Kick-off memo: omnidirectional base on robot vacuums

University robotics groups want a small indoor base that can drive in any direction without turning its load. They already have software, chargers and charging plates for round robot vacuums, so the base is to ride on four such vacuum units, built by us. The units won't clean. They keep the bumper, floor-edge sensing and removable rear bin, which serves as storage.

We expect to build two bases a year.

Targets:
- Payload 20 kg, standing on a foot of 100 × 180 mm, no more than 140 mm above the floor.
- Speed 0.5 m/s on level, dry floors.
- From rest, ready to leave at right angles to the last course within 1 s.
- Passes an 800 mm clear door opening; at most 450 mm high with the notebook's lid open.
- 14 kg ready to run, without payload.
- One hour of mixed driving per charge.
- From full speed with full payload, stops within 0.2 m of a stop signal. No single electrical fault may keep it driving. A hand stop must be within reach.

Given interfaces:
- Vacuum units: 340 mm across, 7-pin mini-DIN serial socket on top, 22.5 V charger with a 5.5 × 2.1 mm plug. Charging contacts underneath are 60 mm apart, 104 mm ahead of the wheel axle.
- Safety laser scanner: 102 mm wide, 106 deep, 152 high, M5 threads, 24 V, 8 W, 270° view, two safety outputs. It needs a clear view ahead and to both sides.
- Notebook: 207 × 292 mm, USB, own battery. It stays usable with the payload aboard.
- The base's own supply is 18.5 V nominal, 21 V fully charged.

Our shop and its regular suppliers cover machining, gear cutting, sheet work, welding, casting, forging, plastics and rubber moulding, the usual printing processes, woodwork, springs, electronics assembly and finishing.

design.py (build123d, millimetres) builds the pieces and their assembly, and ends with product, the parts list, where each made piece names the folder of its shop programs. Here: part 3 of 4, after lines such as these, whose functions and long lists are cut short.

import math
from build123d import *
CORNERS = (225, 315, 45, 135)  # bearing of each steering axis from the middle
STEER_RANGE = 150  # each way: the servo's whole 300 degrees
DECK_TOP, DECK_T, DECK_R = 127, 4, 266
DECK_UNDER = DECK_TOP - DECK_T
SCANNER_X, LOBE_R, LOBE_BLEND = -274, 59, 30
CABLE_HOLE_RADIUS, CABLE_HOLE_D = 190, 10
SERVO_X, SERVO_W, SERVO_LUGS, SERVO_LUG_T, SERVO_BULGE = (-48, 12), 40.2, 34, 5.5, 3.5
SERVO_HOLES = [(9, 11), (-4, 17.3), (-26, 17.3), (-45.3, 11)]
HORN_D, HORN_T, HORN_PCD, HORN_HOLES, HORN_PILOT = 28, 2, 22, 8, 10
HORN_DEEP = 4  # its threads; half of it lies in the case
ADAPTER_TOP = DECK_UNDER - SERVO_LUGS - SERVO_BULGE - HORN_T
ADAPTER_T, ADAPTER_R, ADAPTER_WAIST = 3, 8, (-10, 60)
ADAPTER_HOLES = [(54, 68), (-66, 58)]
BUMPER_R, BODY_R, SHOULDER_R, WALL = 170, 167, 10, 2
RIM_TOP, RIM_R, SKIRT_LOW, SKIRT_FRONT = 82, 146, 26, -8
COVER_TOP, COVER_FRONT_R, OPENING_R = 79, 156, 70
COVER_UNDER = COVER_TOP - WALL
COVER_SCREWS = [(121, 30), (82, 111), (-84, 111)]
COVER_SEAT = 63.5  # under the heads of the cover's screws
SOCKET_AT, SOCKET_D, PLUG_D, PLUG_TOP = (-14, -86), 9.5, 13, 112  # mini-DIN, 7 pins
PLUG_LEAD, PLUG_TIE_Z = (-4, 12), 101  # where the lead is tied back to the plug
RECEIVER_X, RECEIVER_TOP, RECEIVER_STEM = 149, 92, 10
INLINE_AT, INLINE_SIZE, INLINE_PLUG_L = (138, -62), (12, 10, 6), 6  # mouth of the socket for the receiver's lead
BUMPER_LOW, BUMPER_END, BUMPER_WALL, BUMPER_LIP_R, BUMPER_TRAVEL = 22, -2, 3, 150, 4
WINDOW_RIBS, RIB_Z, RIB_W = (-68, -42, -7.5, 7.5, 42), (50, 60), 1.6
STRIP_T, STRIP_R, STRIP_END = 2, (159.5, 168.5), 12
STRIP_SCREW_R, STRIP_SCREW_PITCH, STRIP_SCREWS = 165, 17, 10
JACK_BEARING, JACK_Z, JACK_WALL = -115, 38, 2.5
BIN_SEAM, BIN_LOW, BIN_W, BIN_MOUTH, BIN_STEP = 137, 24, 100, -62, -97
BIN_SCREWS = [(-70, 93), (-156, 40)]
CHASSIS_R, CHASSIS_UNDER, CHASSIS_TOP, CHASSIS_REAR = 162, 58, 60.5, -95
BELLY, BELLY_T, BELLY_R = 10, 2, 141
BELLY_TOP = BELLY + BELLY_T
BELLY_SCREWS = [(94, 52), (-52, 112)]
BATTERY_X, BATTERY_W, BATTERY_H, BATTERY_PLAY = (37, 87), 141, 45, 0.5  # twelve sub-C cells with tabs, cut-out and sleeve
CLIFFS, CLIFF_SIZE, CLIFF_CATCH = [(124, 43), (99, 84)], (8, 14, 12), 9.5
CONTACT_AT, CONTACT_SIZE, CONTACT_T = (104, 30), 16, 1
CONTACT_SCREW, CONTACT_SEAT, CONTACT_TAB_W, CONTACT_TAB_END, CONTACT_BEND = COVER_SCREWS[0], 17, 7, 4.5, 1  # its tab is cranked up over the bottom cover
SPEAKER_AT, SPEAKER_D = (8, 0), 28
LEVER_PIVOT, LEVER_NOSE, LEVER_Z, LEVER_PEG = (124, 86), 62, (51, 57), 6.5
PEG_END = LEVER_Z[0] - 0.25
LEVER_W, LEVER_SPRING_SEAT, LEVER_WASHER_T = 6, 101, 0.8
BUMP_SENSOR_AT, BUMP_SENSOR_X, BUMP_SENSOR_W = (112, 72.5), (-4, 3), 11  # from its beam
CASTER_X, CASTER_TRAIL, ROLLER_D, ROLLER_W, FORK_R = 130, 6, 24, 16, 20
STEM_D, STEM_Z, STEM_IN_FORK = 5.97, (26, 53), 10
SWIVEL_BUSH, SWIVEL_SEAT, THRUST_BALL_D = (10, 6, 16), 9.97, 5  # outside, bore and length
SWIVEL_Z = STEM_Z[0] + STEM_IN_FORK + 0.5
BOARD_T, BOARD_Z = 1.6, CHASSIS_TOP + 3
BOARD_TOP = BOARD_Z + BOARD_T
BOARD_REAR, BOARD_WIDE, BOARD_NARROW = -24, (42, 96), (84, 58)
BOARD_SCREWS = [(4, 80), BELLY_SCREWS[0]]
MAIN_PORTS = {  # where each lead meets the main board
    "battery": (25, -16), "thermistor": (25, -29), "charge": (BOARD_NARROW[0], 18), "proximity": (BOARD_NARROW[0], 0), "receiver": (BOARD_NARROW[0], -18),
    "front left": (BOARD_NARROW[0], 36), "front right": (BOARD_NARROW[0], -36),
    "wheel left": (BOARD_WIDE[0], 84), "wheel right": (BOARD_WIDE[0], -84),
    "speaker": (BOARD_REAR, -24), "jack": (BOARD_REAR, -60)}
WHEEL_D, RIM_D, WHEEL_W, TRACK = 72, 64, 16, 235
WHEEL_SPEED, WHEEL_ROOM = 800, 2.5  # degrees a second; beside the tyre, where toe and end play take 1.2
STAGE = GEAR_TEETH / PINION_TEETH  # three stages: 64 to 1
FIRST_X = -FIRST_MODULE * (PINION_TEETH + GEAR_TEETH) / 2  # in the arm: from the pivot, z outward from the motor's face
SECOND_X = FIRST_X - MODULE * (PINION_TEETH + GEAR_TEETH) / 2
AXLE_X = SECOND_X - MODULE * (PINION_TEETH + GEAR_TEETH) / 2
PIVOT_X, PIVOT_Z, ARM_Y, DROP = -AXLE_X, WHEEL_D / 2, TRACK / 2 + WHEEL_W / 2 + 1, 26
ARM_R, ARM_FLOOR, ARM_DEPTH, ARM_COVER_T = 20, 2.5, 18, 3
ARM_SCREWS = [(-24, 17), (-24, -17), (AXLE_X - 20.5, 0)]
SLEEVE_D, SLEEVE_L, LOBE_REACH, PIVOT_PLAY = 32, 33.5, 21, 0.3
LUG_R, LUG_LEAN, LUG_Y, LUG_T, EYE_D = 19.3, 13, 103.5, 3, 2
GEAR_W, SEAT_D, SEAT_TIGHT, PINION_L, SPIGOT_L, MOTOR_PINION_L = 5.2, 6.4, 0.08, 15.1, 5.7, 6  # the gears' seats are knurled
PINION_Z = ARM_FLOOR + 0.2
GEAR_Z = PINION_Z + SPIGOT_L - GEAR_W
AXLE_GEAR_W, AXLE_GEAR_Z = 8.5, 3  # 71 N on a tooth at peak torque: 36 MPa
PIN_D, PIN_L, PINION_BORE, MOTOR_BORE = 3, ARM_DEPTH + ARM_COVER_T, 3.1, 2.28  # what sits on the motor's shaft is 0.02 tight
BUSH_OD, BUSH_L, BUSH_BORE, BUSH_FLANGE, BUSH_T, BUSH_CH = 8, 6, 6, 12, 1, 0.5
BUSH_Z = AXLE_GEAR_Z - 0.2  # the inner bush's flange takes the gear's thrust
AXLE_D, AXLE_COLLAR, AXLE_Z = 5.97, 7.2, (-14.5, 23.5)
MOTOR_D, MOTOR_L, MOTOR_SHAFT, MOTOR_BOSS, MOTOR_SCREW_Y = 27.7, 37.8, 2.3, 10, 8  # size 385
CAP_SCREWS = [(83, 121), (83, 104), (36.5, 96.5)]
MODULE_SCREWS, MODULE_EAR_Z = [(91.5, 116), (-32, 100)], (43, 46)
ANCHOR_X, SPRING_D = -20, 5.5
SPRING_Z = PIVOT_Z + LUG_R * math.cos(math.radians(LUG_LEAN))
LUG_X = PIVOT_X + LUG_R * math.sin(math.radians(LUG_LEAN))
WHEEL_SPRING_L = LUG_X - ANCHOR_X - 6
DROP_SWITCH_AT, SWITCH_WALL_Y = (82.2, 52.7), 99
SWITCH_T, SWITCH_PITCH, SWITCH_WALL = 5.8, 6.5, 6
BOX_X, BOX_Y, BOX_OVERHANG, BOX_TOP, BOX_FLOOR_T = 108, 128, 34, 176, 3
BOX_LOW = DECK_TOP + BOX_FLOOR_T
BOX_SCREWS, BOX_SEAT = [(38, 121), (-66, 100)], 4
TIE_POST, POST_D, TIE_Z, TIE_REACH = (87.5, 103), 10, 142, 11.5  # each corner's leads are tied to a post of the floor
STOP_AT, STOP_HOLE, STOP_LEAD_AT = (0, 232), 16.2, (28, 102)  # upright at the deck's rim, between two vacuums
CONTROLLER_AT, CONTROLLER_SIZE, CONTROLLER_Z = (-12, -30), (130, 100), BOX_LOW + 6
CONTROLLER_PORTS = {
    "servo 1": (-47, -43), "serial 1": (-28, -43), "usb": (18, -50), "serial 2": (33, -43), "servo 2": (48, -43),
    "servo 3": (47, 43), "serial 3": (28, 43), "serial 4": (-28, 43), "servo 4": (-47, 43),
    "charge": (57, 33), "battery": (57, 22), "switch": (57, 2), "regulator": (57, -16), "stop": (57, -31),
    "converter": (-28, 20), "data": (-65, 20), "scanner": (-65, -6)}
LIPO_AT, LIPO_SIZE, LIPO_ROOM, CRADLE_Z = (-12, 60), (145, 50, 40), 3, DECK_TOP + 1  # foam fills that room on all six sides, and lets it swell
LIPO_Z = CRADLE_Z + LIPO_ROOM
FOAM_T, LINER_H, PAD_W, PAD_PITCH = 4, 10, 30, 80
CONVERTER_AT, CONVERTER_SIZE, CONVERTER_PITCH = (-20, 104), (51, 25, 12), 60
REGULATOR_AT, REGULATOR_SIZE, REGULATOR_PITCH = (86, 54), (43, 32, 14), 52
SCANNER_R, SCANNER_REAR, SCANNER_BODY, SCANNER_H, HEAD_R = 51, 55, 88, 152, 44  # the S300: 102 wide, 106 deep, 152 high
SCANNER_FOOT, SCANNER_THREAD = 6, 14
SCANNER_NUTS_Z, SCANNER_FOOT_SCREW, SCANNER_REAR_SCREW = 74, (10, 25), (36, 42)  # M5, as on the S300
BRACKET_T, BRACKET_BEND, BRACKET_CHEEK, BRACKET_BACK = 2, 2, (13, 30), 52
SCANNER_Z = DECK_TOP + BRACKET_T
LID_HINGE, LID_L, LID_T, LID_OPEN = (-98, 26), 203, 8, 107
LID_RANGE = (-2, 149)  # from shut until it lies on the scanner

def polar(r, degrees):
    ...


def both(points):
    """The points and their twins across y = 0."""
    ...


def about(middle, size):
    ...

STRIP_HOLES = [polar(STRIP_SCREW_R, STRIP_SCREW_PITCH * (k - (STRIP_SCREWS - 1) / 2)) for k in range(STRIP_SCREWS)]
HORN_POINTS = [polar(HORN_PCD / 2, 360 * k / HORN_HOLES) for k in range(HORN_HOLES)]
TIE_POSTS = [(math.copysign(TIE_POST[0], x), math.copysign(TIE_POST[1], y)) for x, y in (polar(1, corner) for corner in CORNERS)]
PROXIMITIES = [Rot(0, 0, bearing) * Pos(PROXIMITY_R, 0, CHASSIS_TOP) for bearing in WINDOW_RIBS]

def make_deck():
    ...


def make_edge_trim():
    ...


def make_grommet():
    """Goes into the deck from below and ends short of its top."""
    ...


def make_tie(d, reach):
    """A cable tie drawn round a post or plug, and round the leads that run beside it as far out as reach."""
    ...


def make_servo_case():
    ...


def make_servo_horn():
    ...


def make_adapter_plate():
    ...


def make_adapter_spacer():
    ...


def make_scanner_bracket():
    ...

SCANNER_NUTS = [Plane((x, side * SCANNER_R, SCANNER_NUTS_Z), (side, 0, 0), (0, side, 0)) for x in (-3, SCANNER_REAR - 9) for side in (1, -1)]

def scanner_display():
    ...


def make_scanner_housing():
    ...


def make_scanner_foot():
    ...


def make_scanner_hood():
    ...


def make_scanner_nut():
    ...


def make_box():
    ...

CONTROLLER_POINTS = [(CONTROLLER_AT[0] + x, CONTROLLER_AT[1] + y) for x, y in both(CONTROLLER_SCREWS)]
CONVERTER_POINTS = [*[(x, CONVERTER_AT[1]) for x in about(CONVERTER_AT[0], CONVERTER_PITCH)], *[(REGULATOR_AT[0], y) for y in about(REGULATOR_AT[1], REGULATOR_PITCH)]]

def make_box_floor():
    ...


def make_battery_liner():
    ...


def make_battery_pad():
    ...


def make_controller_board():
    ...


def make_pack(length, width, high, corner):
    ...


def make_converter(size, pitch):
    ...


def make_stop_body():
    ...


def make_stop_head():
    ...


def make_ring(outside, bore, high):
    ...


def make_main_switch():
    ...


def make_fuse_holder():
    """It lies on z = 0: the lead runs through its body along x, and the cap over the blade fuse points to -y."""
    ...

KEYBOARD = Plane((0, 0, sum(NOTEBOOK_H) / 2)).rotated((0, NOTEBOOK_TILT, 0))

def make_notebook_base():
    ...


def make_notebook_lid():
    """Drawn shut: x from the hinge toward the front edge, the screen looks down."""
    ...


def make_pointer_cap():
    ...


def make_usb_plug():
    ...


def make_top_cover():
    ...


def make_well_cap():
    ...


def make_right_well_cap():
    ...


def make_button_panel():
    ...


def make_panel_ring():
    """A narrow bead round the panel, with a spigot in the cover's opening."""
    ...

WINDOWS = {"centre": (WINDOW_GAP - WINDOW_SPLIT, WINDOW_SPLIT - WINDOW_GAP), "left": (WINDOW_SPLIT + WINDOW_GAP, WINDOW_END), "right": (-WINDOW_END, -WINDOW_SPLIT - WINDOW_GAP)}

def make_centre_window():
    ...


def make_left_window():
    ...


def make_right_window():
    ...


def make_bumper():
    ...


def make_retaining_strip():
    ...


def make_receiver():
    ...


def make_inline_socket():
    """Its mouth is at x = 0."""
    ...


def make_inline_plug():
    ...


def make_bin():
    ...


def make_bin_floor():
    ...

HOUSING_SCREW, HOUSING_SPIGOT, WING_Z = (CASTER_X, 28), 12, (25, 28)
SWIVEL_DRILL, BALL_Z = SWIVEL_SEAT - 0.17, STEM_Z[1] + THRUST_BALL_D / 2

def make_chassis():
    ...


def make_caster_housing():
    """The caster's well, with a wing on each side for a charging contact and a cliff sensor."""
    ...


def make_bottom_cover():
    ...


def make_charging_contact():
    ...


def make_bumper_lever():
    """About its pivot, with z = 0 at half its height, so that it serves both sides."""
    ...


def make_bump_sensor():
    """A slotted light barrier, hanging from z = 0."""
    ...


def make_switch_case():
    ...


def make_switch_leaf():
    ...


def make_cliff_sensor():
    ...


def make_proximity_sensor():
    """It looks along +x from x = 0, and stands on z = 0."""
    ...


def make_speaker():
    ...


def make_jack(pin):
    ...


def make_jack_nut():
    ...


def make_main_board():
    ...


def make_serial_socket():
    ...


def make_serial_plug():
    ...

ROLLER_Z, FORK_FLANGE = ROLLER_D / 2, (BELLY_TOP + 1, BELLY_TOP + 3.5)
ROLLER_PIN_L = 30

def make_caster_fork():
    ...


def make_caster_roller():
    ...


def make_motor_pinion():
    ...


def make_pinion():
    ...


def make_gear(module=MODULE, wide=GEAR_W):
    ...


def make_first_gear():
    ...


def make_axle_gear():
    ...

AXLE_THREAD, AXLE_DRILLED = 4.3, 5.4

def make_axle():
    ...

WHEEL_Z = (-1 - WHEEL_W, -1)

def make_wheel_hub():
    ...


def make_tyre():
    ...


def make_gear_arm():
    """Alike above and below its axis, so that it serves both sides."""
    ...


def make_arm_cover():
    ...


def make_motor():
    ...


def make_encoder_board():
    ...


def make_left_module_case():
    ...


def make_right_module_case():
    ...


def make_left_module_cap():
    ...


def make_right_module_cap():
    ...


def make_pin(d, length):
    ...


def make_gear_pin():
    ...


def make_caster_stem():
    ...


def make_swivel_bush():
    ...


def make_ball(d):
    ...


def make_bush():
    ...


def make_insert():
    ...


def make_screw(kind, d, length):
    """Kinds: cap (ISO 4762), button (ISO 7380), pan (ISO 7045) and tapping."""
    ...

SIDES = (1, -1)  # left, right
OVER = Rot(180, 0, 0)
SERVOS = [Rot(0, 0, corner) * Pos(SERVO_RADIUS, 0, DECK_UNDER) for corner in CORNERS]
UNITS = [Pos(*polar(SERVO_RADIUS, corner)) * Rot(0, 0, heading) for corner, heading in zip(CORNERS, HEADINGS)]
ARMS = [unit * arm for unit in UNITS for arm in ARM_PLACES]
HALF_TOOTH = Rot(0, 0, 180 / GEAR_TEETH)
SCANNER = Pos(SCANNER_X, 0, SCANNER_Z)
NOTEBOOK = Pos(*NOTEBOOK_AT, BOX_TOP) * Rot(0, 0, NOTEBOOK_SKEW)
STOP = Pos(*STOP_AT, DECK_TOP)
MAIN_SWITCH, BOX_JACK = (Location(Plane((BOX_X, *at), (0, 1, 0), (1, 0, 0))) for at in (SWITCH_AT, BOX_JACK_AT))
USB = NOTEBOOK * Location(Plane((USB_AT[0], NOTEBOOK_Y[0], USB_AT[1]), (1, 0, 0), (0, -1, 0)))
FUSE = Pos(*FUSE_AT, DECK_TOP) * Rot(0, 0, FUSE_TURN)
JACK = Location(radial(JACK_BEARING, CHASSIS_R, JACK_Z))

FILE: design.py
DROP_SWITCHES = [Location(Plane((DROP_SWITCH_AT[0], y, DROP_SWITCH_AT[1]), (-1, 0, 0), (0, -1, 0))) for y in (SWITCH_WALL_Y, SWITCH_T - SWITCH_WALL_Y)]
SWITCH_SCREWS = [Location(Plane((x, side * (SWITCH_WALL_Y - SWITCH_T), DROP_SWITCH_AT[1]), z_dir=(0, -side, 0))) for side in SIDES for x in about(DROP_SWITCH_AT[0], SWITCH_PITCH)]
LEVER_SPRING_L, LEVER_SPRING_D = LEVER_PIVOT[0] - LEVER_W / 2 - LEVER_SPRING_SEAT, 5.5
ROLLER = Location(Plane((CASTER_X - CASTER_TRAIL, 0, ROLLER_Z), z_dir=(0, 1, 0)))


def down(points, z):
    """Places of screws that point down, with their heads on z."""
    return [Pos(x, y, z) for x, y in points]


def up(points, z):
    return [Pos(x, y, z) * OVER for x, y in points]


def along_x(x, y, z):
    return Location(Plane((x, y, z), (0, 1, 0), (1, 0, 0)))


def each(frames, piece, *places):
    """Copies of a piece at the same places in each frame."""
    return [frame * place * piece for frame in frames for place in places or [Pos()]]


if __name__ == "__main__":
    small_screw, screw = make_screw("tapping", 2.2, 9.5), make_screw("tapping", 2.9, 9.5)
    assembly = Compound(children=[
        Pos(0, 0, DECK_UNDER) * make_deck(),  # Deck-1
        Pos(0, 0, DECK_UNDER) * make_edge_trim(),  # Edge trim-1
        *each(down([*[polar(CABLE_HOLE_RADIUS, corner) for corner in CORNERS], STOP_LEAD_AT], DECK_UNDER), make_grommet()),  # Grommet
        *each(SERVOS, make_servo_case()),  # Servo case
        *each(SERVOS, make_screw("cap", 2.5, 8), *down(both(SERVO_HOLES), DECK_T)),  # Servo screw
        Pos(SCANNER_X, 0, DECK_TOP) * make_scanner_bracket(),  # Scanner bracket-1
        SCANNER * make_scanner_housing(),  # Scanner housing-1
        SCANNER * make_scanner_foot(),  # Scanner foot-1
        SCANNER * Pos(0, 0, SCANNER_BODY) * make_scanner_hood(),  # Scanner hood-1
        SCANNER * scanner_display(),  # Scanner display-1
        *each([SCANNER], make_scanner_nut(), *map(Location, SCANNER_NUTS)),  # Scanner side nut
        *each([SCANNER], make_screw("button", 5, 16), *up(both([SCANNER_FOOT_SCREW]), DECK_UNDER - SCANNER_Z)),  # Scanner foot screw
        *each([SCANNER], make_screw("button", 5, 10), *[along_x(SCANNER_REAR + BRACKET_T, side * SCANNER_REAR_SCREW[0], SCANNER_REAR_SCREW[1]) for side in SIDES]),  # Scanner rear screw
        Pos(0, 0, DECK_TOP) * make_box_floor(),  # Box floor-1
        Pos(0, 0, BOX_LOW) * make_box(),  # Box-1
        *each(down(both(BOX_SCREWS), BOX_LOW + BOX_SEAT), make_screw("cap", 3, 12)),  # Box screw
        *each([Pos(x, y, TIE_Z) * Rot(0, 0, 180 * (x < 0)) for x, y in TIE_POSTS], make_tie(POST_D, TIE_REACH)),  # Box tie
        Pos(*CONTROLLER_AT, CONTROLLER_Z) * make_controller_board(),  # Controller board-1
        *each(down(CONTROLLER_POINTS, CONTROLLER_Z + BOARD_T), screw),  # Controller screw
        Pos(*LIPO_AT, LIPO_Z) * make_pack(*LIPO_SIZE, 3),  # Base battery-1
        Pos(*LIPO_AT, CRADLE_Z) * make_battery_liner(),  # Battery liner-1
        *each([Pos(x, LIPO_AT[1], z) for z in (BOX_TOP - WALL - FOAM_T, CRADLE_Z) for x in about(LIPO_AT[0], PAD_PITCH)], make_battery_pad()),  # Battery pad
        Pos(*CONVERTER_AT, CONTROLLER_Z) * make_converter(CONVERTER_SIZE, CONVERTER_PITCH),  # Converter-1
        Pos(*REGULATOR_AT, CONTROLLER_Z) * Rot(0, 0, 90) * make_converter(REGULATOR_SIZE, REGULATOR_PITCH),  # Regulator-1
        *each(down(CONVERTER_POINTS, CONTROLLER_Z + 2), screw),  # Converter screw
        STOP * make_stop_body(),  # Stop button body-1
        STOP * make_stop_head(),  # Stop button head-1
        STOP * Pos(0, 0, -DECK_T - 4) * make_ring(20, 16, 4),  # Stop button nut-1
        MAIN_SWITCH * make_main_switch(),  # Main switch-1
        BOX_JACK * make_jack(2.5),  # Box jack-1
        BOX_JACK * Pos(0, 0, -WALL - 4) * make_jack_nut(),  # Box jack nut-1
        FUSE * make_fuse_holder(),  # Fuse holder-1
        NOTEBOOK * make_notebook_base(),  # Notebook base-1
        NOTEBOOK * Pos(LID_HINGE[0], 0, LID_HINGE[1]) * Rot(0, -LID_OPEN, 0) * make_notebook_lid(),  # Notebook lid-1
        NOTEBOOK * Location(KEYBOARD) * Pos(-4, -10, -3) * make_pointer_cap(),  # Notebook pointer-1
        USB * make_usb_plug(),  # USB plug-1
        *each(UNITS, make_servo_horn(), Pos(0, 0, ADAPTER_TOP)),  # Servo horn
        *each(UNITS, make_adapter_plate(), Pos(0, 0, ADAPTER_TOP - ADAPTER_T)),  # Adapter plate
        *each(UNITS, make_screw("button", 2.5, 6), *up(HORN_POINTS, ADAPTER_TOP - ADAPTER_T)),  # Horn screw
        *each(UNITS, make_adapter_spacer(), *down(both(ADAPTER_HOLES), COVER_TOP)),  # Adapter spacer
        *each(UNITS, make_screw("button", 4, 12), *down(both(ADAPTER_HOLES), ADAPTER_TOP)),  # Adapter screw
        *each(UNITS, make_insert(), *down(both(ADAPTER_HOLES), COVER_TOP)),  # Insert
        *each(UNITS, make_top_cover()),  # Top cover
        *each(UNITS, screw, *down(both(COVER_SCREWS), COVER_SEAT)),  # Cover screw
        *each(UNITS, make_well_cap()),  # Left well cap
        *each(UNITS, make_right_well_cap()),  # Right well cap
        *each(UNITS, make_button_panel()),  # Button panel
        *each(UNITS, make_panel_ring()),  # Panel ring
        *each(UNITS, make_bumper()),  # Bumper
        *each(UNITS, make_centre_window()),  # Centre window
        *each(UNITS, make_left_window()),  # Left window
        *each(UNITS, make_right_window()),  # Right window
        *each(UNITS, make_receiver(), Pos(RECEIVER_X, 0, RIM_TOP)),  # Infrared receiver
        *each(UNITS, make_inline_socket(), Pos(*INLINE_AT, CHASSIS_TOP)),  # Receiver socket
        *each(UNITS, make_inline_plug(), Pos(*INLINE_AT, CHASSIS_TOP)),  # Receiver plug
        *each(UNITS, make_proximity_sensor(), *PROXIMITIES),  # Proximity sensor
        *each(UNITS, make_retaining_strip(), Pos(0, 0, BUMPER_LOW - STRIP_T)),  # Retaining strip
        *each(UNITS, small_screw, *up(STRIP_HOLES, BUMPER_LOW - STRIP_T)),  # Strip screw
        *each(UNITS, make_bin()),  # Bin
        *each(UNITS, make_bin_floor(), Pos(0, 0, BIN_LOW)),  # Bin floor

        *each(UNITS, screw, *up(both(BIN_SCREWS), BIN_LOW)),  # Bin screw
        *each(UNITS, make_chassis()),  # Chassis
        *each(UNITS, make_caster_housing()),  # Caster housing
        *each(UNITS, screw, *down(both([HOUSING_SCREW]), CHASSIS_TOP)),  # Housing screw
        *each(UNITS, make_bottom_cover()),  # Bottom cover
        *each(UNITS, screw, *up(both(BELLY_SCREWS), BELLY)),  # Bottom screw
        *each(UNITS, make_charging_contact(), *down(both([CONTACT_AT]), BELLY - CONTACT_T)),  # Charging contact
        *each(UNITS, screw, *up(both([CONTACT_SCREW]), CONTACT_SEAT - CONTACT_T)),  # Contact screw
        *each(UNITS, make_pack(BATTERY_X[1] - BATTERY_X[0], BATTERY_W, BATTERY_H, 6), Pos(sum(BATTERY_X) / 2, 0, BELLY_TOP)),  # Battery
        *each(UNITS, make_cliff_sensor(), *down(both(CLIFFS), BELLY_TOP)),  # Cliff sensor
        *each(UNITS, make_speaker(), Pos(*SPEAKER_AT, CHASSIS_UNDER - 5) * OVER),  # Speaker
        *each(UNITS, make_jack(2.1), JACK),  # Charging jack
        *each(UNITS, make_jack_nut(), JACK * Pos(0, 0, -JACK_WALL - 4)),  # Jack nut
        *each(UNITS, make_main_board(), Pos(0, 0, BOARD_Z)),  # Main board
        *each(UNITS, make_ring(6, 3.2, 3), *down(both(BOARD_SCREWS), CHASSIS_TOP)),  # Board spacer
        *each(UNITS, make_screw("tapping", 2.9, 13), *down(both(BOARD_SCREWS), BOARD_TOP)),  # Board screw
        *each(UNITS, make_serial_socket(), Pos(*SOCKET_AT, BOARD_TOP)),  # Serial socket
        *each(UNITS, make_serial_plug(), Pos(*SOCKET_AT, COVER_UNDER - 0.5)),  # Serial plug
        *each(UNITS, make_tie(PLUG_D + 1.6, math.hypot(*PLUG_LEAD)), Pos(*SOCKET_AT, PLUG_TIE_Z) * Rot(0, 0, math.degrees(math.atan2(*PLUG_LEAD[::-1])))),  # Plug tie
        *each(UNITS, make_bumper_lever(), *[Pos(LEVER_PIVOT[0], side * LEVER_PIVOT[1], sum(LEVER_Z) / 2) * Rot(90 - 90 * side, 0, 0) for side in SIDES]),  # Bumper lever
        *each(UNITS, make_ring(9, 3.2, LEVER_WASHER_T), *up(both([LEVER_PIVOT]), PEG_END)),  # Lever washer
        *each(UNITS, screw, *up(both([LEVER_PIVOT]), PEG_END - LEVER_WASHER_T)),  # Lever screw
        *each(UNITS, make_ring(LEVER_SPRING_D, LEVER_SPRING_D - 1, LEVER_SPRING_L), *[along_x(LEVER_SPRING_SEAT, side * LEVER_NOSE, sum(LEVER_Z) / 2) for side in SIDES]),  # Lever spring
        *each(UNITS, make_bump_sensor(), *down(both([BUMP_SENSOR_AT]), CHASSIS_UNDER)),  # Bump sensor
        *each(UNITS, make_caster_fork(), Pos(CASTER_X, 0, 0)),  # Caster fork
        *each(UNITS, make_caster_stem(), Pos(CASTER_X, 0, STEM_Z[0])),  # Caster stem
        *each(UNITS, make_swivel_bush(), Pos(CASTER_X, 0, SWIVEL_Z)),  # Caster bush
        *each(UNITS, make_ball(THRUST_BALL_D), Pos(CASTER_X, 0, BALL_Z)),  # Caster ball
        *each(UNITS, make_caster_roller(), ROLLER * Pos(0, 0, -ROLLER_W / 2)),  # Caster roller
        *each(UNITS, make_pin(PIN_D, ROLLER_PIN_L), ROLLER * Pos(0, 0, ROLLER_PIN_L / 2) * OVER),  # Caster pin
        *each(UNITS, make_left_module_case()),  # Left module case
        *each(UNITS, make_right_module_case()),  # Right module case
        *each(UNITS, make_left_module_cap()),  # Left module cap
        *each(UNITS, make_right_module_cap()),  # Right module cap
        *each(UNITS, screw, *up([(x, side * y) for side in SIDES for x, y in CAP_SCREWS], PIVOT_Z - 3)),  # Cap screw
        *each(UNITS, screw, *up([(x, side * y) for side in SIDES for x, y in MODULE_SCREWS], MODULE_EAR_Z[0])),  # Module screw
        *each(UNITS, make_ring(SPRING_D, SPRING_D - 1.6, WHEEL_SPRING_L), *[along_x(ANCHOR_X + 3, side * LUG_Y, SPRING_Z) for side in SIDES]),  # Wheel spring
        *each(UNITS, make_switch_case(), *DROP_SWITCHES),  # Drop switch
        *each(UNITS, make_switch_leaf(), *DROP_SWITCHES),  # Drop switch leaf
        *each(UNITS, make_screw("tapping", 2, 10), *SWITCH_SCREWS),  # Switch screw
        *each(ARMS, make_gear_arm()),  # Gear arm
        *each(ARMS, make_arm_cover(), Pos(0, 0, ARM_DEPTH)),  # Arm cover
        *each(ARMS, small_screw, *down(ARM_SCREWS, ARM_DEPTH + ARM_COVER_T)),  # Arm screw
        *each(ARMS, make_bush(), Pos(AXLE_X, 0, BUSH_Z - BUSH_T), Pos(AXLE_X, 0, ARM_DEPTH + BUSH_T) * OVER),  # Axle bush
        *each(ARMS, make_gear_pin(), Pos(FIRST_X, 0, 0), Pos(SECOND_X, 0, 0)),  # Gear pin
        *each(ARMS, make_motor()),  # Motor
        *each(ARMS, make_pin(MOTOR_SHAFT, MOTOR_L + 21), Pos(0, 0, -MOTOR_L - 9)),  # Motor shaft
        *each(ARMS, make_screw("pan", 2.5, 5), *down(both([(0, MOTOR_SCREW_Y)]), ARM_FLOOR)),  # Motor screw
        *each(ARMS, make_encoder_board(), Pos(0, 0, -MOTOR_L - 3)),  # Encoder board
        *each(ARMS, make_ring(14, MOTOR_BORE, 3), Pos(0, 0, -MOTOR_L - 8.5)),  # Encoder magnet
        *each(ARMS, make_motor_pinion(), Pos(0, 0, PINION_Z)),  # Motor pinion
        *each(ARMS, make_first_gear(), Pos(FIRST_X, 0, GEAR_Z) * HALF_TOOTH),  # First gear
        *each(ARMS, make_pinion(), Pos(FIRST_X, 0, PINION_Z), Pos(SECOND_X, 0, PINION_Z + PINION_L) * OVER),  # Pinion
        *each(ARMS, make_gear(), Pos(SECOND_X, 0, PINION_Z + PINION_L - SPIGOT_L) * HALF_TOOTH),  # Gear
        *each(ARMS, make_axle_gear(), Pos(AXLE_X, 0, AXLE_GEAR_Z) * HALF_TOOTH),  # Axle gear
        *each(ARMS, make_axle(), Pos(AXLE_X, 0, 0)),  # Axle
        *each(ARMS, make_wheel_hub(), Pos(AXLE_X, 0, 0)),  # Wheel hub
        *each(ARMS, make_tyre(), Pos(AXLE_X, 0, sum(WHEEL_Z) / 2)),  # Tyre
        *each(ARMS, make_screw("button", 3, 6), *up([(AXLE_X, 0)], WHEEL_Z[0])),  # Wheel screw
    ])

    # ==================================================================== Pieces
    def made(name, material, finish, **more):
        return {name: {"folder": name.lower().replace(" ", "_"), "material": material, "finish": finish, **more}}

    def bought(name, what, finish=None, material=None, grams=None, **more):
        given = {"finish": finish, "material": material, "grams": grams}
        return {name: {"bought": what, **{key: value for key, value in given.items() if value}, **more}}

    def tapped(d, pitch, holes, male=False):
        return [{"male": male, "d": d, "pitch": pitch, "from": list(start), "to": list(end)} for start, end in holes]

    WHITE, BLACK, NYLON, SHELL = "#e4e2ee plastic", "#1c1c1c plastic", "dark grey plastic", "PETG"
    SERVO, S300 = "bus servo Dynamixel RX-64, 18 V, 200:1, 6.4 N m, RS-485", "safety laser scanner SICK S300, 24 V 8 W, 270 degrees"
    X200, MOTOR = "notebook ThinkPad X200 with its own battery", "small brushed DC motor 385, 12 V, 9500 rpm, with rear shaft"
    STOP_BUTTON, MICROSWITCH = "latching stop button for a 16 mm hole, red mushroom, 2 NC, 3 A", "microswitch with a leaf actuator, 3 A"
    TIE = "nylon cable tie, 2.5 wide, drawn tight round a post and its leads"
    pieces = {
        **made("Deck", "aluminium 6061-T6", "aluminium", threads=tapped(3, 0.5, [((*p, DECK_T), (*p, 0)) for p in both(BOX_SCREWS)])),
        **bought("Edge trim", "rubber edge channel for 4 mm sheet, cut to length", "black rubber", "rubber EPDM", 90),
        **bought("Grommet", "rubber sleeve grommet for a 10 mm hole, bore 8, flange 14", "black rubber", "rubber EPDM", 0.2),
        **bought("Box tie", TIE, "white plastic", "PA6", 0.2), **bought("Plug tie", TIE, "white plastic", "PA6", 0.2),
        **bought("Servo case", SERVO, BLACK, "PA6-GF30", 117, threads=tapped(2.5, 0.45, [((*p, 0), (*p, -SERVO_LUG_T)) for p in both(SERVO_HOLES)])),
        **bought("Servo horn", SERVO, "aluminium", "aluminium", 8, threads=tapped(2.5, 0.45, [((*p, 0), (*p, HORN_DEEP)) for p in HORN_POINTS])),
        **bought("Servo screw", "ISO4762 M2.5x8", "blackened steel"),
        **made("Scanner bracket", "aluminium 5052-H32", "black paint"),
        **bought("Scanner housing", S300, "#f2e20c paint", "aluminium", 900, threads=tapped(5, 0.8, [
            *[((*p, SCANNER_FOOT), (*p, SCANNER_THREAD)) for p in both([SCANNER_FOOT_SCREW])],
            *[((SCANNER_REAR, y, SCANNER_REAR_SCREW[1]), (SCANNER_REAR - 10, y, SCANNER_REAR_SCREW[1])) for y in about(0, 2 * SCANNER_REAR_SCREW[0])]])),
        **bought("Scanner foot", S300, BLACK, "aluminium", 120, threads=tapped(5, 0.8, [((*p, 0), (*p, SCANNER_FOOT)) for p in both([SCANNER_FOOT_SCREW])])),
        **bought("Scanner hood", S300, BLACK, "PC", 165),
        **bought("Scanner display", S300, "light grey plastic", "PC", 3),
        **bought("Scanner side nut", S300, "steel", "steel", 3),
        **bought("Scanner foot screw", "ISO7380 M5x16"), **bought("Scanner rear screw", "ISO7380 M5x10"),
        **made("Box floor", SHELL, BLACK), **made("Box", SHELL, "#ece8cc plastic"), **bought("Box screw", "ISO4762 M3x12", "blackened steel"),
        **made("Battery liner", "foam", "dark grey foam"), **made("Battery pad", "foam", "dark grey foam"),
        **bought("Regulator", "step-down regulator module, 18 V 10 A out, up to 30 V in; passes a lower input through", "green", "FR4", 30),
        **made("Controller board", "FR4", "green"), **bought("Controller screw", "TAPPING 2.9x9.5"),
        **bought("Base battery", "lithium-polymer pack 5S, 18.5 V 5 Ah, with protection board and thermistor", "blue plastic", "lithium polymer", 620),
        **bought("Converter", "DC/DC converter module, 12 to 36 V in, 24 V 20 W out", "black anodised aluminium", "aluminium", 45), **bought("Converter screw", "TAPPING 2.9x9.5"),
        **bought("Stop button body", STOP_BUTTON, BLACK, "PA6", 10, threads=tapped(16, 1, [((0, 0, -9.5), (0, 0, -0.5))], male=True)),
        **bought("Stop button head", STOP_BUTTON, "red plastic", "PA6", 6),
        **bought("Stop button nut", STOP_BUTTON, "grey plastic", "PA6", 1.5, threads=tapped(16, 1, [((0, 0, 0), (0, 0, 4))])),
        **bought("Main switch", "snap-in rocker switch 19 x 13, 16 A", BLACK, "PA6", 5),
        **bought("Box jack", "DC panel socket 5.5 x 2.5, 5 A", BLACK, "PA6", 3, threads=tapped(8, 1, [((0, 0, -8), (0, 0, -0.5))], male=True)), **bought("Box jack nut", "ISO4035 M8x1"),
        **bought("Fuse holder", "in-line mini blade fuse holder with cap and 2 A fuse", "#b81820 plastic", "PVC", 5),
        **bought("Notebook base", X200, "#202022 plastic", "ABS", 1080), **bought("Notebook lid", X200, "#19191a plastic", "ABS", 390),
        **bought("Notebook pointer", X200, "red rubber", "rubber", 0.2),
        **bought("USB plug", "USB lead with type A plug", BLACK, "PVC", 10),
        **made("Adapter plate", "aluminium 6061-T6", "#141414 paint"), **made("Adapter spacer", "aluminium 6061-T6", "aluminium"),
        **bought("Horn screw", "ISO7380 M2.5x6"), **bought("Adapter screw", "ISO7380 M4x12"), **bought("Insert", "INSERT M4x6"),
        **made("Top cover", SHELL, WHITE), **bought("Cover screw", "TAPPING 2.9x9.5"),
        **made("Left well cap", "PA12", BLACK), **made("Right well cap", "PA12", BLACK),
        **made("Button panel", "PA12", WHITE), **made("Panel ring", "PA12", "#6c6c70 plastic"),
        **made("Bumper", SHELL, WHITE),
        **made("Centre window", "PC", "#1a170c plastic"), **made("Left window", "PC", "#1a170c plastic"), **made("Right window", "PC", "#1a170c plastic"),
        **bought("Infrared receiver", "all-round infrared receiver with lens, 5 V, snap-in", "#f4f4ec plastic", "PC", 3),
        **made("Retaining strip", "ABS", WHITE), **bought("Strip screw", "TAPPING 2.2x9.5"),
        **made("Bin", "PA12", WHITE), **made("Bin floor", "ABS", WHITE), **bought("Bin screw", "TAPPING 2.9x9.5"),
        **bought("Receiver socket", "wire-to-wire socket, 3 pins at 2 mm, keyed", "white plastic", "PA6", 0.5), **bought("Receiver plug", "wire-to-wire plug, 3 pins at 2 mm, keyed", "white plastic", "PA6", 0.3),
        **bought("Proximity sensor", "reflective infrared proximity sensor, 5 V, 100 mm range, open-collector output, snap-in", BLACK, "PC", 1.5),
        **made("Chassis", SHELL, BLACK), **made("Bottom cover", SHELL, "grey plastic"), **bought("Bottom screw", "TAPPING 2.9x9.5"),
        **made("Caster housing", "PA12", BLACK), **bought("Housing screw", "TAPPING 2.9x9.5"),
        **made("Charging contact", "brass C260", "nickel"), **bought("Contact screw", "TAPPING 2.9x9.5"),
        **bought("Battery", "nickel-metal hydride pack, 14.4 V 3 Ah, with thermistor, thermal cut-out and resettable fuse", "yellow plastic", "NiMH cells", 680),
        **bought("Cliff sensor", "reflective infrared sensor, 5 V, snap-in", BLACK, "PC", 1.5),
        **bought("Speaker", "loudspeaker 28 mm, 8 ohm 0.5 W", "zinc steel", "steel", 5.5),
        **bought("Charging jack", "JACK 5.5x2.1", BLACK), **bought("Jack nut", "ISO4035 M8x1"),
        **made("Main board", "FR4", "green"), **bought("Board spacer", "round spacer M3 x 3, bore 3.2, outside 6, nylon", "white plastic", "PA6", 0.07),
        **bought("Board screw", "TAPPING 2.9x13"),
        **bought("Serial socket", "mini-DIN socket, 7 pins, upright", BLACK, "PBT", 3), **bought("Serial plug", "mini-DIN plug, 7 pins", BLACK, "PVC", 8),
        **made("Bumper lever", "PA12", NYLON), **bought("Lever washer", "large washer ISO 7093 M3, 3.2 x 9 x 0.8", "zinc steel", "steel", 0.35), **bought("Lever screw", "TAPPING 2.9x9.5"),
        **made("Lever spring", "spring steel", "steel"), **made("Wheel spring", "spring steel", "steel"),
        **bought("Bump sensor", "slotted optical sensor, 5 mm gap, 5 V, snap-in", BLACK, "PC", 0.6),
        **bought("Drop switch", MICROSWITCH, BLACK, "PBT", 0.5), **bought("Drop switch leaf", MICROSWITCH, "stainless steel", "stainless spring steel 301", 0.1, flexible=True),
        **bought("Switch screw", "TAPPING 2x10"),
        **made("Caster fork", "PA12", NYLON), **made("Caster stem", "stainless steel 303", "stainless steel"),
        **bought("Caster bush", "sintered bronze bush 6 x 10 x 16", "bronze, brass-coloured", "sintered bronze SINT-A50, oil-soaked", 5.3), **bought("Caster ball", "acetal ball, 5 mm", "white plastic", "acetal (POM)", 0.1),
        **made("Caster roller", "acetal (POM)", "white plastic"), **bought("Caster pin", "ISO2338 3x30"),
        **made("Left module case", "PA12", "blue plastic"), **made("Right module case", "PA12", "blue plastic"),
        **made("Left module cap", "PA12", "blue plastic"), **made("Right module cap", "PA12", "blue plastic"),
        **bought("Cap screw", "TAPPING 2.9x9.5"), **bought("Module screw", "TAPPING 2.9x9.5"),
        **made("Gear arm", "PA12", NYLON), **made("Arm cover", "PA12", NYLON), **bought("Arm screw", "TAPPING 2.2x9.5"),
        **bought("Axle bush", "flanged plain bush 6 x 8 x 6, flange 12, plastic", "dark grey plastic", "filled pa6 with solid lubricant", 0.28),
        **made("Gear pin", "stainless steel 303", "stainless steel"),
        **bought("Motor", MOTOR, "zinc steel", "steel", 74, threads=tapped(2.5, 0.45, [((*p, 0), (*p, -3)) for p in both([(0, MOTOR_SCREW_Y)])])),
        **bought("Motor shaft", MOTOR, "steel", "steel", 2), **bought("Motor screw", "ISO7045 M2.5x5"),
        **bought("Encoder board", "quadrature Hall encoder board for a 385 motor, 5 V", "green", "FR4", 2),
        **bought("Encoder magnet", "encoder magnet disc 14 x 3, 8 poles", "dark grey", "bonded ferrite", 1.6),
        **made("Motor pinion", "brass C360", "brass"), **made("Pinion", "brass C360", "brass"),
        **made("First gear", "acetal (POM)", "white plastic"), **made("Gear", "acetal (POM)", "white plastic"), **made("Axle gear", "acetal (POM)", "white plastic"),
        **made("Axle", "stainless steel 303", "stainless steel", threads=tapped(3, 0.5, [((0, 0, AXLE_Z[0]), (0, 0, AXLE_Z[0] + AXLE_THREAD))])),
        **made("Wheel hub", "PA12", NYLON), **made("Tyre", "rubber NR", "black rubber"), **bought("Wheel screw", "ISO7380 M3x6")}

    # ==================================================================== Bodies, joints and order of assembly
    def spot(frame, *point):
        return [round(v, 3) for v in (frame * Pos(*point)).position]

    def way(frame, *direction):
        return [round(v, 5) for v in (frame * Pos(*direction)).position - frame.position]

    def ids(name, k, count=1):
        """The names of the k-th set of copies."""
        return [f"{name}-{k * count + i + 1}" for i in range(count)]

    def put(copies, direction=None, travel=30, **more):
        return {"put": [copies] if isinstance(copies, str) else copies, **({"from": direction, "travel": travel} if direction else {}), **more}

    def group(name, *steps):
        return {"group": name, "steps": list(steps)}

    def hinge(name, on, frame, at, axis, **more):
        return {"name": name, "type": "hinge", "on": on, "moves": name, "at": spot(frame, *at), "axis": way(frame, *axis), **more}

    ABOVE, BELOW = [0, 0, 1], [0, 0, -1]
    bodies = {"deck": ["Deck-1"], "lid": ["Notebook lid-1"], "stop button": ["Stop button head-1"]}
    joints = [hinge("lid", "deck", NOTEBOOK, (LID_HINGE[0], 0, LID_HINGE[1]), (0, 1, 0), range=[round(LID_OPEN - end, 1) for end in reversed(LID_RANGE)], holds_by=["Notebook lid-1", "Notebook base-1"]),
              {"name": "stop button", "type": "slide", "on": "deck", "moves": "stop button", "at": spot(STOP, 0, 0, 27), "axis": BELOW, "range": [0, 4]}]
    # Servo, horn, motor and wheel screws are set with thread locker, and the gears are greased
    joins = [["Edge trim-1", "Deck-1", "glue"], ["Main switch-1", "Box floor-1", "snap"], ["Notebook base-1", "Box-1", "rests"],
             *[[grommet, "Deck-1", "glue"] for grommet in ids("Grommet", 0, 5)], *[[pad, "Box-1", "glue"] for pad in ids("Battery pad", 0, 2)],
             *[[foam, "Box floor-1", "glue"] for foam in ("Battery liner-1", *ids("Battery pad", 1, 2))],
             ["Fuse holder-1", "Deck-1", "rests"],  # its two leads keep it there
             ["USB plug-1", "Notebook base-1", "press"]]  # plugged in by hand
    stops, couples, followers, springs, bends, drives, order = [], [], [], [], [], [], []

    for k, arm in enumerate(ARMS):
        u, side, hand = k // 2, SIDES[k % 2], ("Left", "Right")[k % 2]
        unit, n, out, inward = UNITS[u], k + 1, way(arm, 0, 0, 1), way(arm, 0, 0, -1)
        case, cap = f"{hand} module case-{u + 1}", f"{hand} module cap-{u + 1}"
        pinions, bushes, pins = (ids(name, k, 2) for name in ("Pinion", "Axle bush", "Gear pin"))
        gears = [f"Gear-{n}", f"Axle gear-{n}"]
        bodies[f"arm {n}"] = [f"Gear arm-{n}", f"Arm cover-{n}", f"Motor-{n}", f"Encoder board-{n}", *bushes, *pins, *ids("Arm screw", k, 3), *ids("Motor screw", k, 2)]
        bodies[f"rotor {n}"] = [f"Motor shaft-{n}", f"Motor pinion-{n}", f"Encoder magnet-{n}"]
        bodies[f"first shaft {n}"] = [pinions[0], f"First gear-{n}"]
        bodies[f"second shaft {n}"] = [pinions[1], gears[0]]
        bodies[f"wheel {n}"] = [f"Axle-{n}", gears[1], f"Wheel hub-{n}", f"Tyre-{n}", f"Wheel screw-{n}"]
        ahead = (0, 0, side)  # a positive turn rolls the vacuum forward
        # The robot's weight holds the arm on its upper stop; when it is lifted, the spring swings the arm down
        joints += [hinge(f"arm {n}", f"steering {u + 1}", arm, (0, 0, -SLEEVE_L / 2), (0, 0, -side), range=[0, DROP], lifted=True, holds_by="load"),
                   hinge(f"wheel {n}", f"arm {n}", arm, (AXLE_X, 0, 0), ahead), hinge(f"second shaft {n}", f"arm {n}", arm, (SECOND_X, 0, PIN_L / 2), ahead),
                   hinge(f"first shaft {n}", f"arm {n}", arm, (FIRST_X, 0, PIN_L / 2), ahead), hinge(f"rotor {n}", f"arm {n}", arm, (0, 0, 0), ahead)]
        stops += [{"joint": f"arm {n}", "at": 0, "between": [f"Gear arm-{n}", f"Chassis-{u + 1}"]}, {"joint": f"arm {n}", "at": DROP, "between": [f"Gear arm-{n}", cap]}]
        couples += [{"follows": f"second shaft {n}", "drive": f"wheel {n}", "ratio": -STAGE, "between": [pinions[1], gears[1]]},
                    {"follows": f"first shaft {n}", "drive": f"second shaft {n}", "ratio": -STAGE, "between": [pinions[0], gears[0]]},
                    {"follows": f"rotor {n}", "drive": f"first shaft {n}", "ratio": -STAGE, "between": [f"Motor pinion-{n}", f"First gear-{n}"]}]
        # 8 mN m at best efficiency and 23 mN m at the driver's 2 A, times 64, at 83%
        drives += [{"joint": f"wheel {n}", "by": [f"Motor-{n}", f"Motor shaft-{n}"], "rated": 0.42, "peak": 1.2, "speed": WHEEL_SPEED, "brake": False}]
        # The spring's hooks, which go through the eyes of case and arm, aren't drawn
        springs += [{"copy": f"Wheel spring-{n}", "from": [f"steering {u + 1}", spot(unit, ANCHOR_X + 3, side * LUG_Y, SPRING_Z)], "to": [f"arm {n}", spot(unit, LUG_X - 3, side * LUG_Y, SPRING_Z)]}]
        bends += [[f"Drop switch leaf-{n}", f"Gear arm-{n}"]]
        joins += [[bushes[0], f"Gear arm-{n}", "press"], [bushes[1], f"Arm cover-{n}", "press"], *[[pin, f"Gear arm-{n}", "press"] for pin in pins],
                  [f"Motor pinion-{n}", f"Motor shaft-{n}", "press"], [f"Encoder magnet-{n}", f"Motor shaft-{n}", "press"], [f"Encoder board-{n}", f"Motor-{n}", "solder"],
                  [f"First gear-{n}", pinions[0], "press"], [gears[0], pinions[1], "press"], [gears[1], f"Axle-{n}", "press"], [f"Wheel hub-{n}", f"Axle-{n}", "press"], [f"Tyre-{n}", f"Wheel hub-{n}", "glue"],
                  [f"Bump sensor-{n}", f"Chassis-{u + 1}", "snap"]]
        order += [group(f"first shaft {n}", put(pinions[0]), put(f"First gear-{n}", inward, 10)),
                  group(f"second shaft {n}", put(pinions[1]), put(gears[0], out, 10)),
                  group(f"axle {n}", put(f"Axle-{n}"), put(gears[1], inward, 30)),
                  group(f"wheel {n}", put(f"Wheel hub-{n}"), put(f"Tyre-{n}", inward, 20)),
                  group(f"arm cover {n}", put(f"Arm cover-{n}"), put(bushes[1], inward, 10)),
                  group(f"arm {n}", put(f"Gear arm-{n}"), put([bushes[0], *pins], out, 25), put([f"Motor-{n}", f"Motor shaft-{n}"], inward, 50),
                        put(ids("Motor screw", k, 2), out, 24), put(f"Motor pinion-{n}", out, 24), put(f"Encoder board-{n}", inward, 12), put(f"Encoder magnet-{n}", inward, 8),
                        put(f"@axle {n}", out, 40), put(f"@first shaft {n}", out, 24), put(f"@second shaft {n}", out, 24), put(f"@arm cover {n}", out, 10),
                        put(ids("Arm screw", k, 3), out, 14), put(f"@wheel {n}", inward, 50), put(f"Wheel screw-{n}", inward, 12)),
                  group(f"module {n}", put(case), put([f"Drop switch-{n}", f"Drop switch leaf-{n}"], inward, 12), put(ids("Switch screw", k, 2), inward, 14),
                        put(f"@arm {n}", BELOW, 45), put(cap, BELOW, 25), put(ids("Cap screw", k, 3), BELOW, 25), put(f"Wheel spring-{n}", ABOVE, 12))]

    for u, unit in enumerate(UNITS):
        n, body, front, rear = u + 1, f"steering {u + 1}", way(unit, 1, 0, 0), way(unit, -1, 0, 0)
        counts = {"Horn screw": HORN_HOLES, "Adapter spacer": 4, "Adapter screw": 4, "Insert": 4, "Cover screw": 6, "Bin screw": 4, "Bottom screw": 4, "Charging contact": 2,
                  "Cliff sensor": 4, "Proximity sensor": len(WINDOW_RIBS), "Board spacer": 4, "Board screw": 4, "Lever washer": 2, "Lever screw": 2, "Lever spring": 2, "Bump sensor": 2,
                  "Cap screw": 6, "Module screw": 4, "Wheel spring": 2, "Drop switch": 2, "Drop switch leaf": 2, "Switch screw": 4, "Contact screw": 2, "Housing screw": 2}
        mine = {name: ids(name, u, count) for name, count in counts.items()}
        inner_cliffs, outer_cliffs = mine["Cliff sensor"][:2], mine["Cliff sensor"][2:]
        windows, levers, strip_screws = [f"{hand} window-{n}" for hand in ("Centre", "Left", "Right")], ids("Bumper lever", u, 2), ids("Strip screw", u, STRIP_SCREWS)
        bodies[body] = [f"{name}-{n}" for name in (
            "Chassis", "Servo horn", "Adapter plate", "Top cover", "Left well cap", "Right well cap", "Button panel", "Panel ring", "Bin", "Bin floor", "Caster housing", "Caster bush", "Caster ball",
            "Bottom cover", "Battery", "Speaker", "Charging jack", "Jack nut", "Main board", "Serial socket", "Serial plug", "Plug tie", "Receiver socket", "Receiver plug",
            "Left module case", "Right module case", "Left module cap", "Right module cap")] + [copy for copies in mine.values() for copy in copies]
        bodies[f"bumper {n}"] = [f"Bumper-{n}", f"Retaining strip-{n}", f"Infrared receiver-{n}", *windows, *strip_screws]
        bodies[f"caster {n}"], bodies[f"roller {n}"] = [f"Caster fork-{n}", f"Caster stem-{n}", f"Caster pin-{n}"], [f"Caster roller-{n}"]
        joints.insert(u, hinge(body, "deck", unit, (0, 0, ADAPTER_TOP + HORN_T), (0, 0, 1), range=[-STEER_RANGE, STEER_RANGE]))
        joints += [{"name": f"bumper {n}", "type": "slide", "on": body, "moves": f"bumper {n}", "at": spot(unit, BUMPER_R, 0, BUMPER_LOW), "axis": rear, "range": [0, BUMPER_TRAVEL]},
                   hinge(f"caster {n}", body, unit, (CASTER_X, 0, STEM_Z[1]), (0, 0, 1)), hinge(f"roller {n}", f"caster {n}", unit * ROLLER, (0, 0, 0), (0, 0, 1))]
        # Peak is the servo's holding torque and rated a third of it; the range is the servo's own, and the serial lead's loop is long enough for all of it
        # The wheels turn the vacuum with the servo, so their speed sets the steering's; the servo alone would make 340 degrees a second
        drives.insert(u, {"joint": body, "by": [f"Servo case-{n}", f"Servo horn-{n}"], "rated": 2.1, "peak": 6.4, "speed": round(WHEEL_SPEED * WHEEL_D / TRACK), "brake": False})
        stops += [{"joint": f"bumper {n}", "at": end, "between": [f"{piece}-{n}", f"Chassis-{n}"]} for end, piece in ((0, "Retaining strip"), (BUMPER_TRAVEL, "Bumper"))]
        for side, lever, spring in zip(SIDES, levers, mine["Lever spring"]):
            name, z = lever.replace("Bumper lever-", "lever "), sum(LEVER_Z) / 2
            bodies[name] = [lever]
            joints += [hinge(name, body, unit, (LEVER_PIVOT[0], side * LEVER_PIVOT[1], z), (0, 0, -side), range=[0, 8])]
            followers += [{"joint": name, "between": [lever, f"Bumper-{n}"], "toward": -1}]
            springs += [{"copy": spring, "from": [body, spot(unit, LEVER_SPRING_SEAT, side * LEVER_NOSE, z)], "to": [name, spot(unit, LEVER_SPRING_SEAT + LEVER_SPRING_L, side * LEVER_NOSE, z)]}]
        joins += [*[[insert, f"Top cover-{n}", "press"] for insert in mine["Insert"]],  # knurled, and melted in
                  [f"Bin-{n}", f"Top cover-{n}", "snap"],  # its button frees it, and it slides out on the chassis's rails
                  [f"Serial plug-{n}", f"Serial socket-{n}", "press"], [f"Receiver plug-{n}", f"Receiver socket-{n}", "press"],  # plugged in by hand
                  *[[window, f"Bumper-{n}", "glue"] for window in windows], [f"Infrared receiver-{n}", f"Bumper-{n}", "snap"], [f"Panel ring-{n}", f"Top cover-{n}", "glue"],
                  *[[f"{part}-{n}", f"Chassis-{n}", "glue"] for part in ("Speaker", "Receiver socket")], [f"Serial socket-{n}", f"Main board-{n}", "solder"],
                  [f"Plug tie-{n}", f"Serial plug-{n}", "tie"], [f"Box tie-{n}", "Box floor-1", "tie"], [f"Caster bush-{n}", f"Caster housing-{n}", "press"],
                  *[[sensor, f"Caster housing-{n}", "snap"] for sensor in inner_cliffs], *[[sensor, f"Chassis-{n}", "snap"] for sensor in (*outer_cliffs, *mine["Proximity sensor"])],
                  [f"Caster stem-{n}", f"Caster fork-{n}", "press"], [f"Caster pin-{n}", f"Caster fork-{n}", "press"]]
        order += [group(f"caster {n}", put(f"Caster fork-{n}"), put(f"Caster stem-{n}", ABOVE, 14), put(f"Caster roller-{n}", BELOW, 25), put(f"Caster pin-{n}", way(unit, 0, 1, 0), 40)),
                  group(f"caster housing {n}", put(f"Caster housing-{n}"), put(f"Caster ball-{n}", BELOW, 50), put(f"Caster bush-{n}", BELOW, 45),
                        put([*mine["Charging contact"], *inner_cliffs], BELOW, 16), put(mine["Contact screw"], BELOW, 20)),
                  group(f"main board {n}", put(f"Main board-{n}"), put(f"Serial socket-{n}", ABOVE, 8)),
                  group(f"top cover {n}", put(f"Top cover-{n}"), put(mine["Insert"], ABOVE, 12)),
                  group(f"bumper {n}", put(f"Bumper-{n}"), put(f"Infrared receiver-{n}", ABOVE, 12),
                        *[put(window, way(unit, *polar(1, sum(span) / 2), 0), 20) for window, span in zip(windows, WINDOWS.values())]),
                  group(f"bin {n}", put(f"Bin-{n}"), put(f"Bin floor-{n}", BELOW, 8), put(mine["Bin screw"], BELOW, 14)),
                  group(f"servo {n}", put([f"Servo case-{n}", f"Servo horn-{n}"]), put(f"Adapter plate-{n}", BELOW, 8), put(mine["Horn screw"], BELOW, 10)),
                  group(f"vacuum {n}", put(f"Chassis-{n}"), put(f"Charging jack-{n}", way(unit * JACK, 0, 0, 1), 18), put(f"Jack nut-{n}", way(unit * JACK, 0, 0, -1), 11),
                        put(f"@caster housing {n}", BELOW, 55), put(mine["Housing screw"], ABOVE, 14),
                        put(f"Speaker-{n}", BELOW, 50), put(mine["Bump sensor"], BELOW, 50), put(levers, BELOW, 50),
                        put(mine["Lever washer"], BELOW, 45), put(mine["Lever screw"], BELOW, 50), put(mine["Lever spring"], BELOW, 45),
                        *[put(f"@module {2 * u + k}", BELOW, 70) for k in (1, 2)], put(mine["Module screw"], BELOW, 50),
                        put([f"Battery-{n}", *outer_cliffs], BELOW, 50), put(f"@caster {n}", BELOW, 45), put(f"Bottom cover-{n}", BELOW, 25), put(mine["Bottom screw"], BELOW, 20),
                        put(mine["Board spacer"], ABOVE, 15), put(f"@main board {n}", ABOVE, 15), put(mine["Board screw"], ABOVE, 25),
                        put([*mine["Proximity sensor"], f"Receiver socket-{n}"], ABOVE, 10),  # every lead is plugged into the main board now, while it lies open
                        put([f"Button panel-{n}", f"Left well cap-{n}", f"Right well cap-{n}"], ABOVE, 20), put(f"@top cover {n}", ABOVE, 60), put(mine["Cover screw"], ABOVE, 32),
                        put(f"Panel ring-{n}", ABOVE, 10), put(f"Receiver plug-{n}", front, 30),  # on the receiver's lead, with the bumper held 70 ahead
                        put(f"@bumper {n}", front, 170), put(f"Retaining strip-{n}", BELOW, 25), put(strip_screws, BELOW, 30),
                        put(f"@bin {n}", rear, 110), put(mine["Adapter spacer"], ABOVE, 10), put(f"@servo {n}", ABOVE, 20), put(mine["Adapter screw"], ABOVE, 20),
                        put(f"Serial plug-{n}", ABOVE, 20), put(f"Plug tie-{n}", in_place="tied"))]

    order += [group("box", put("Box-1"), put(ids("Battery pad", 0, 2), BELOW, 50)),
              group("box floor", put("Box floor-1"), put("Main switch-1", [1, 0, 0], 22), put("Box jack-1", [1, 0, 0], 18), put("Box jack nut-1", [-1, 0, 0], 14),
                    put(["Controller board-1", "Battery liner-1", *ids("Battery pad", 1, 2), "Converter-1", "Regulator-1"], ABOVE),
                    put([*ids("Controller screw", 0, 6), *ids("Converter screw", 0, 4)], ABOVE, 45)),
              group("deck", put("Deck-1"), put("Edge trim-1", in_place="wound"),  # pushed on from the roll, round the edge
                    put(ids("Grommet", 0, 5), BELOW, 8), put(["Stop button body-1", "Stop button head-1"], ABOVE, 40), put("Stop button nut-1", BELOW, 36), put("Scanner bracket-1", ABOVE),
                    put(["Scanner housing-1", "Scanner foot-1", "Scanner hood-1", "Scanner display-1", *ids("Scanner side nut", 0, 4)], ABOVE, 60),
                    put(ids("Scanner foot screw", 0, 2), BELOW, 18), put(ids("Scanner rear screw", 0, 2), [1, 0, 0], 15)),
              put("@vacuum 1"), *[put(f"@vacuum {n}", ABOVE, 140) for n in (2, 3, 4)], put("@deck", ABOVE, 30), put(ids("Servo screw", 0, 32), ABOVE, 14),
              put("@box floor", ABOVE, 60), put("Fuse holder-1", ABOVE),
              # With the box still off, all leads are threaded, plugged into the controller board and tied; the battery goes in last
              put(ids("Box tie", 0, 4), in_place="tied"), put("Base battery-1", ABOVE, 50), put("@box", ABOVE, 55), put(ids("Box screw", 0, 4), ABOVE, 55),
              put(["Notebook base-1", "Notebook lid-1", "Notebook pointer-1"], ABOVE), put("USB plug-1", [0, -1, 0], 14)]

    # ==================================================================== Electrics
    # Rails of the box:
    #   16.5 to 21 V, 10 A   base battery, over the board's 10 A fuse and the main switch; a 21 V, 1.25 A charger feeds it by the 2.5 mm jack, over a diode
    #   18 V, 8.8 A          regulator, for all that follows, so that a full battery doesn't overdrive the servos
    #   18 V, 8.3 A          servo rail, over the 16 A relays K1 and K2 in series; a 2.5 A resettable fuse guards each lead, and a jammed servo switches itself off
    #   24 V, 0.8 A          converter, for the scanner, over the 2 A in-line fuse
    #   5 V, 1 A             regulator on the controller board; it also gives WAKE to the vacuums
    # Rails of each vacuum:
    #   14.4 V, 5 A          its own battery and fuse
    #   22.5 V, 1.25 A       a current-limited charger, at the 2.1 mm jack or the contacts, each behind its own diode; then a 1.5 A resettable fuse, a switch and a shunt.
    #                        The board ends the charge by the pack's thermistor, or by the charge counted, and breaks it off above 1.5 A
    #   14.4 V, 4 A          motor rail, from a transistor that is on with WAKE, so that a parked vacuum keeps its charge
    #   5 V, 0.15 A          regulator on the main board, fed by the motor rail or the charger
    # Stop circuit, in two channels: each of the scanner's two safety outputs feeds the coil of K1 or K2, over one contact of the stop button and a
    # transistor of the controller. That sees both channels and both relays, drops them when commands cease, and closes them only on a new start command.
    # The servo rail feeds each vacuum's RUN line, which holds in a relay at each wheel motor. Without RUN, also if its core breaks or shorts to ground,
    # the relay takes the motor off its driver and shorts it over 2.2 ohm: the loaded base stops from 0.5 m/s in about 50 mm. The vacuum's controller sees RUN, and stops its drivers too.
    # Loads and inputs:
    #   servo 1 to 4                  servo rail and RS-485 driver, by the red pair and the green pair to its bus socket
    #   vacuum 1 to 4                 a serial port, WAKE and RUN, by the yellow lead to its mini-DIN plug
    #   wheel motor and encoder       a DRV8871 limited to 2 A and a quadrature input, by the red and the blue lead of the wheel harness
    #   drop switches, thermistor     inputs of the main board, by an orange or a white pair
    #   bump, cliff and proximity sensors, infrared receiver    inputs of the main board, by a thin lead of three cores each
    #   speaker                       a transistor on the main board, by a pair
    #   stop button                   K1 and K2, by an orange lead of four cores under the deck
    #   scanner                       RS-422 and the safety outputs by the grey lead, 24 V by the red and the black one
    #   notebook                      its own battery; USB to the controller
    # No drive has a holding brake. The 12 V motors are pulsed down from 14.4 V.
    # A lead of several cores is drawn as one, and its plug is left out; small plugs get their housings after threading
    # Servos and vacuums are unplugged at their own sockets, so the leads stay in the deck when one is changed.
    def lead(d, colour, *runs):
        """A cable along runs of (body, frame, points); each point may give its direction, or takes it from its neighbours."""
        stations = [(body, Vector(spot(frame, *p[:3])), way(frame, *p[3]) if len(p) > 3 else None) for body, frame, points in runs for p in points]
        through = []
        for k, (body, at, direction) in enumerate(stations):
            if direction is None:
                direction = ((at - stations[k - 1][1]).normalized() + (stations[k + 1][1] - at).normalized()).normalized()
            through.append([body, [round(v, 2) for v in at], [round(v, 3) for v in direction]])
        return {"d": d, "finish": f"{colour} plastic", "through": through}

    def pair(d, colours, across, *runs):
        """Two cores side by side; across is the way from one to the other where they start, in the first run's frame."""
        cores, side = [{**lead(d, colour, *runs), "through": []} for colour in colours], Vector(way(runs[0][1], *across))
        for body, at, direction in lead(d, colours[0], *runs)["through"]:
            side = (side - Vector(direction) * side.dot(Vector(direction))).normalized()
            for core, hand in zip(cores, SIDES):
                core["through"].append([body, [round(v, 2) for v in Vector(at) + side * hand * (d / 2 + 0.1)], direction])
        return cores

    def port(name, shift=0):
        """The end of a lead in its socket on the main board."""
        x, y = MAIN_PORTS[name]
        return x, y + shift, PORT_Z, (EAST if x == BOARD_REAR else WEST)

    def top_port(name, shift=0):
        """The end of a lead in its upright socket on the controller board."""
        x, y = CONTROLLER_PORTS[name]
        return CONTROLLER_AT[0] + x + shift, CONTROLLER_AT[1] + y, CONTROLLER_Z + BOARD_T + 3, BELOW

    def edge_port(name, shift=0):
        x, y = CONTROLLER_PORTS[name]
        return CONTROLLER_AT[0] + x + 4 * (name != "usb"), CONTROLLER_AT[1] + y + shift, CONTROLLER_Z + BOARD_T + 3, NORTH if name == "usb" else EAST

    def over(name, shift=0, high=10):
        x, y, z, _ = top_port(name, shift)
        return x, y, z + high, BELOW

    EAST, WEST, NORTH, SOUTH, WORLD = (1, 0, 0), (-1, 0, 0), (0, 1, 0), (0, -1, 0), Pos()
    PORT_Z, SUPPLY = BOARD_TOP + 2.5, ("red", "black")
    cables, (plug_x, plug_y), (_, sense_y) = [], MAIN_PORTS["battery"], MAIN_PORTS["thermistor"]
    inline_x, inline_y, inline_z = *INLINE_AT, CHASSIS_TOP + INLINE_SIZE[2] / 2
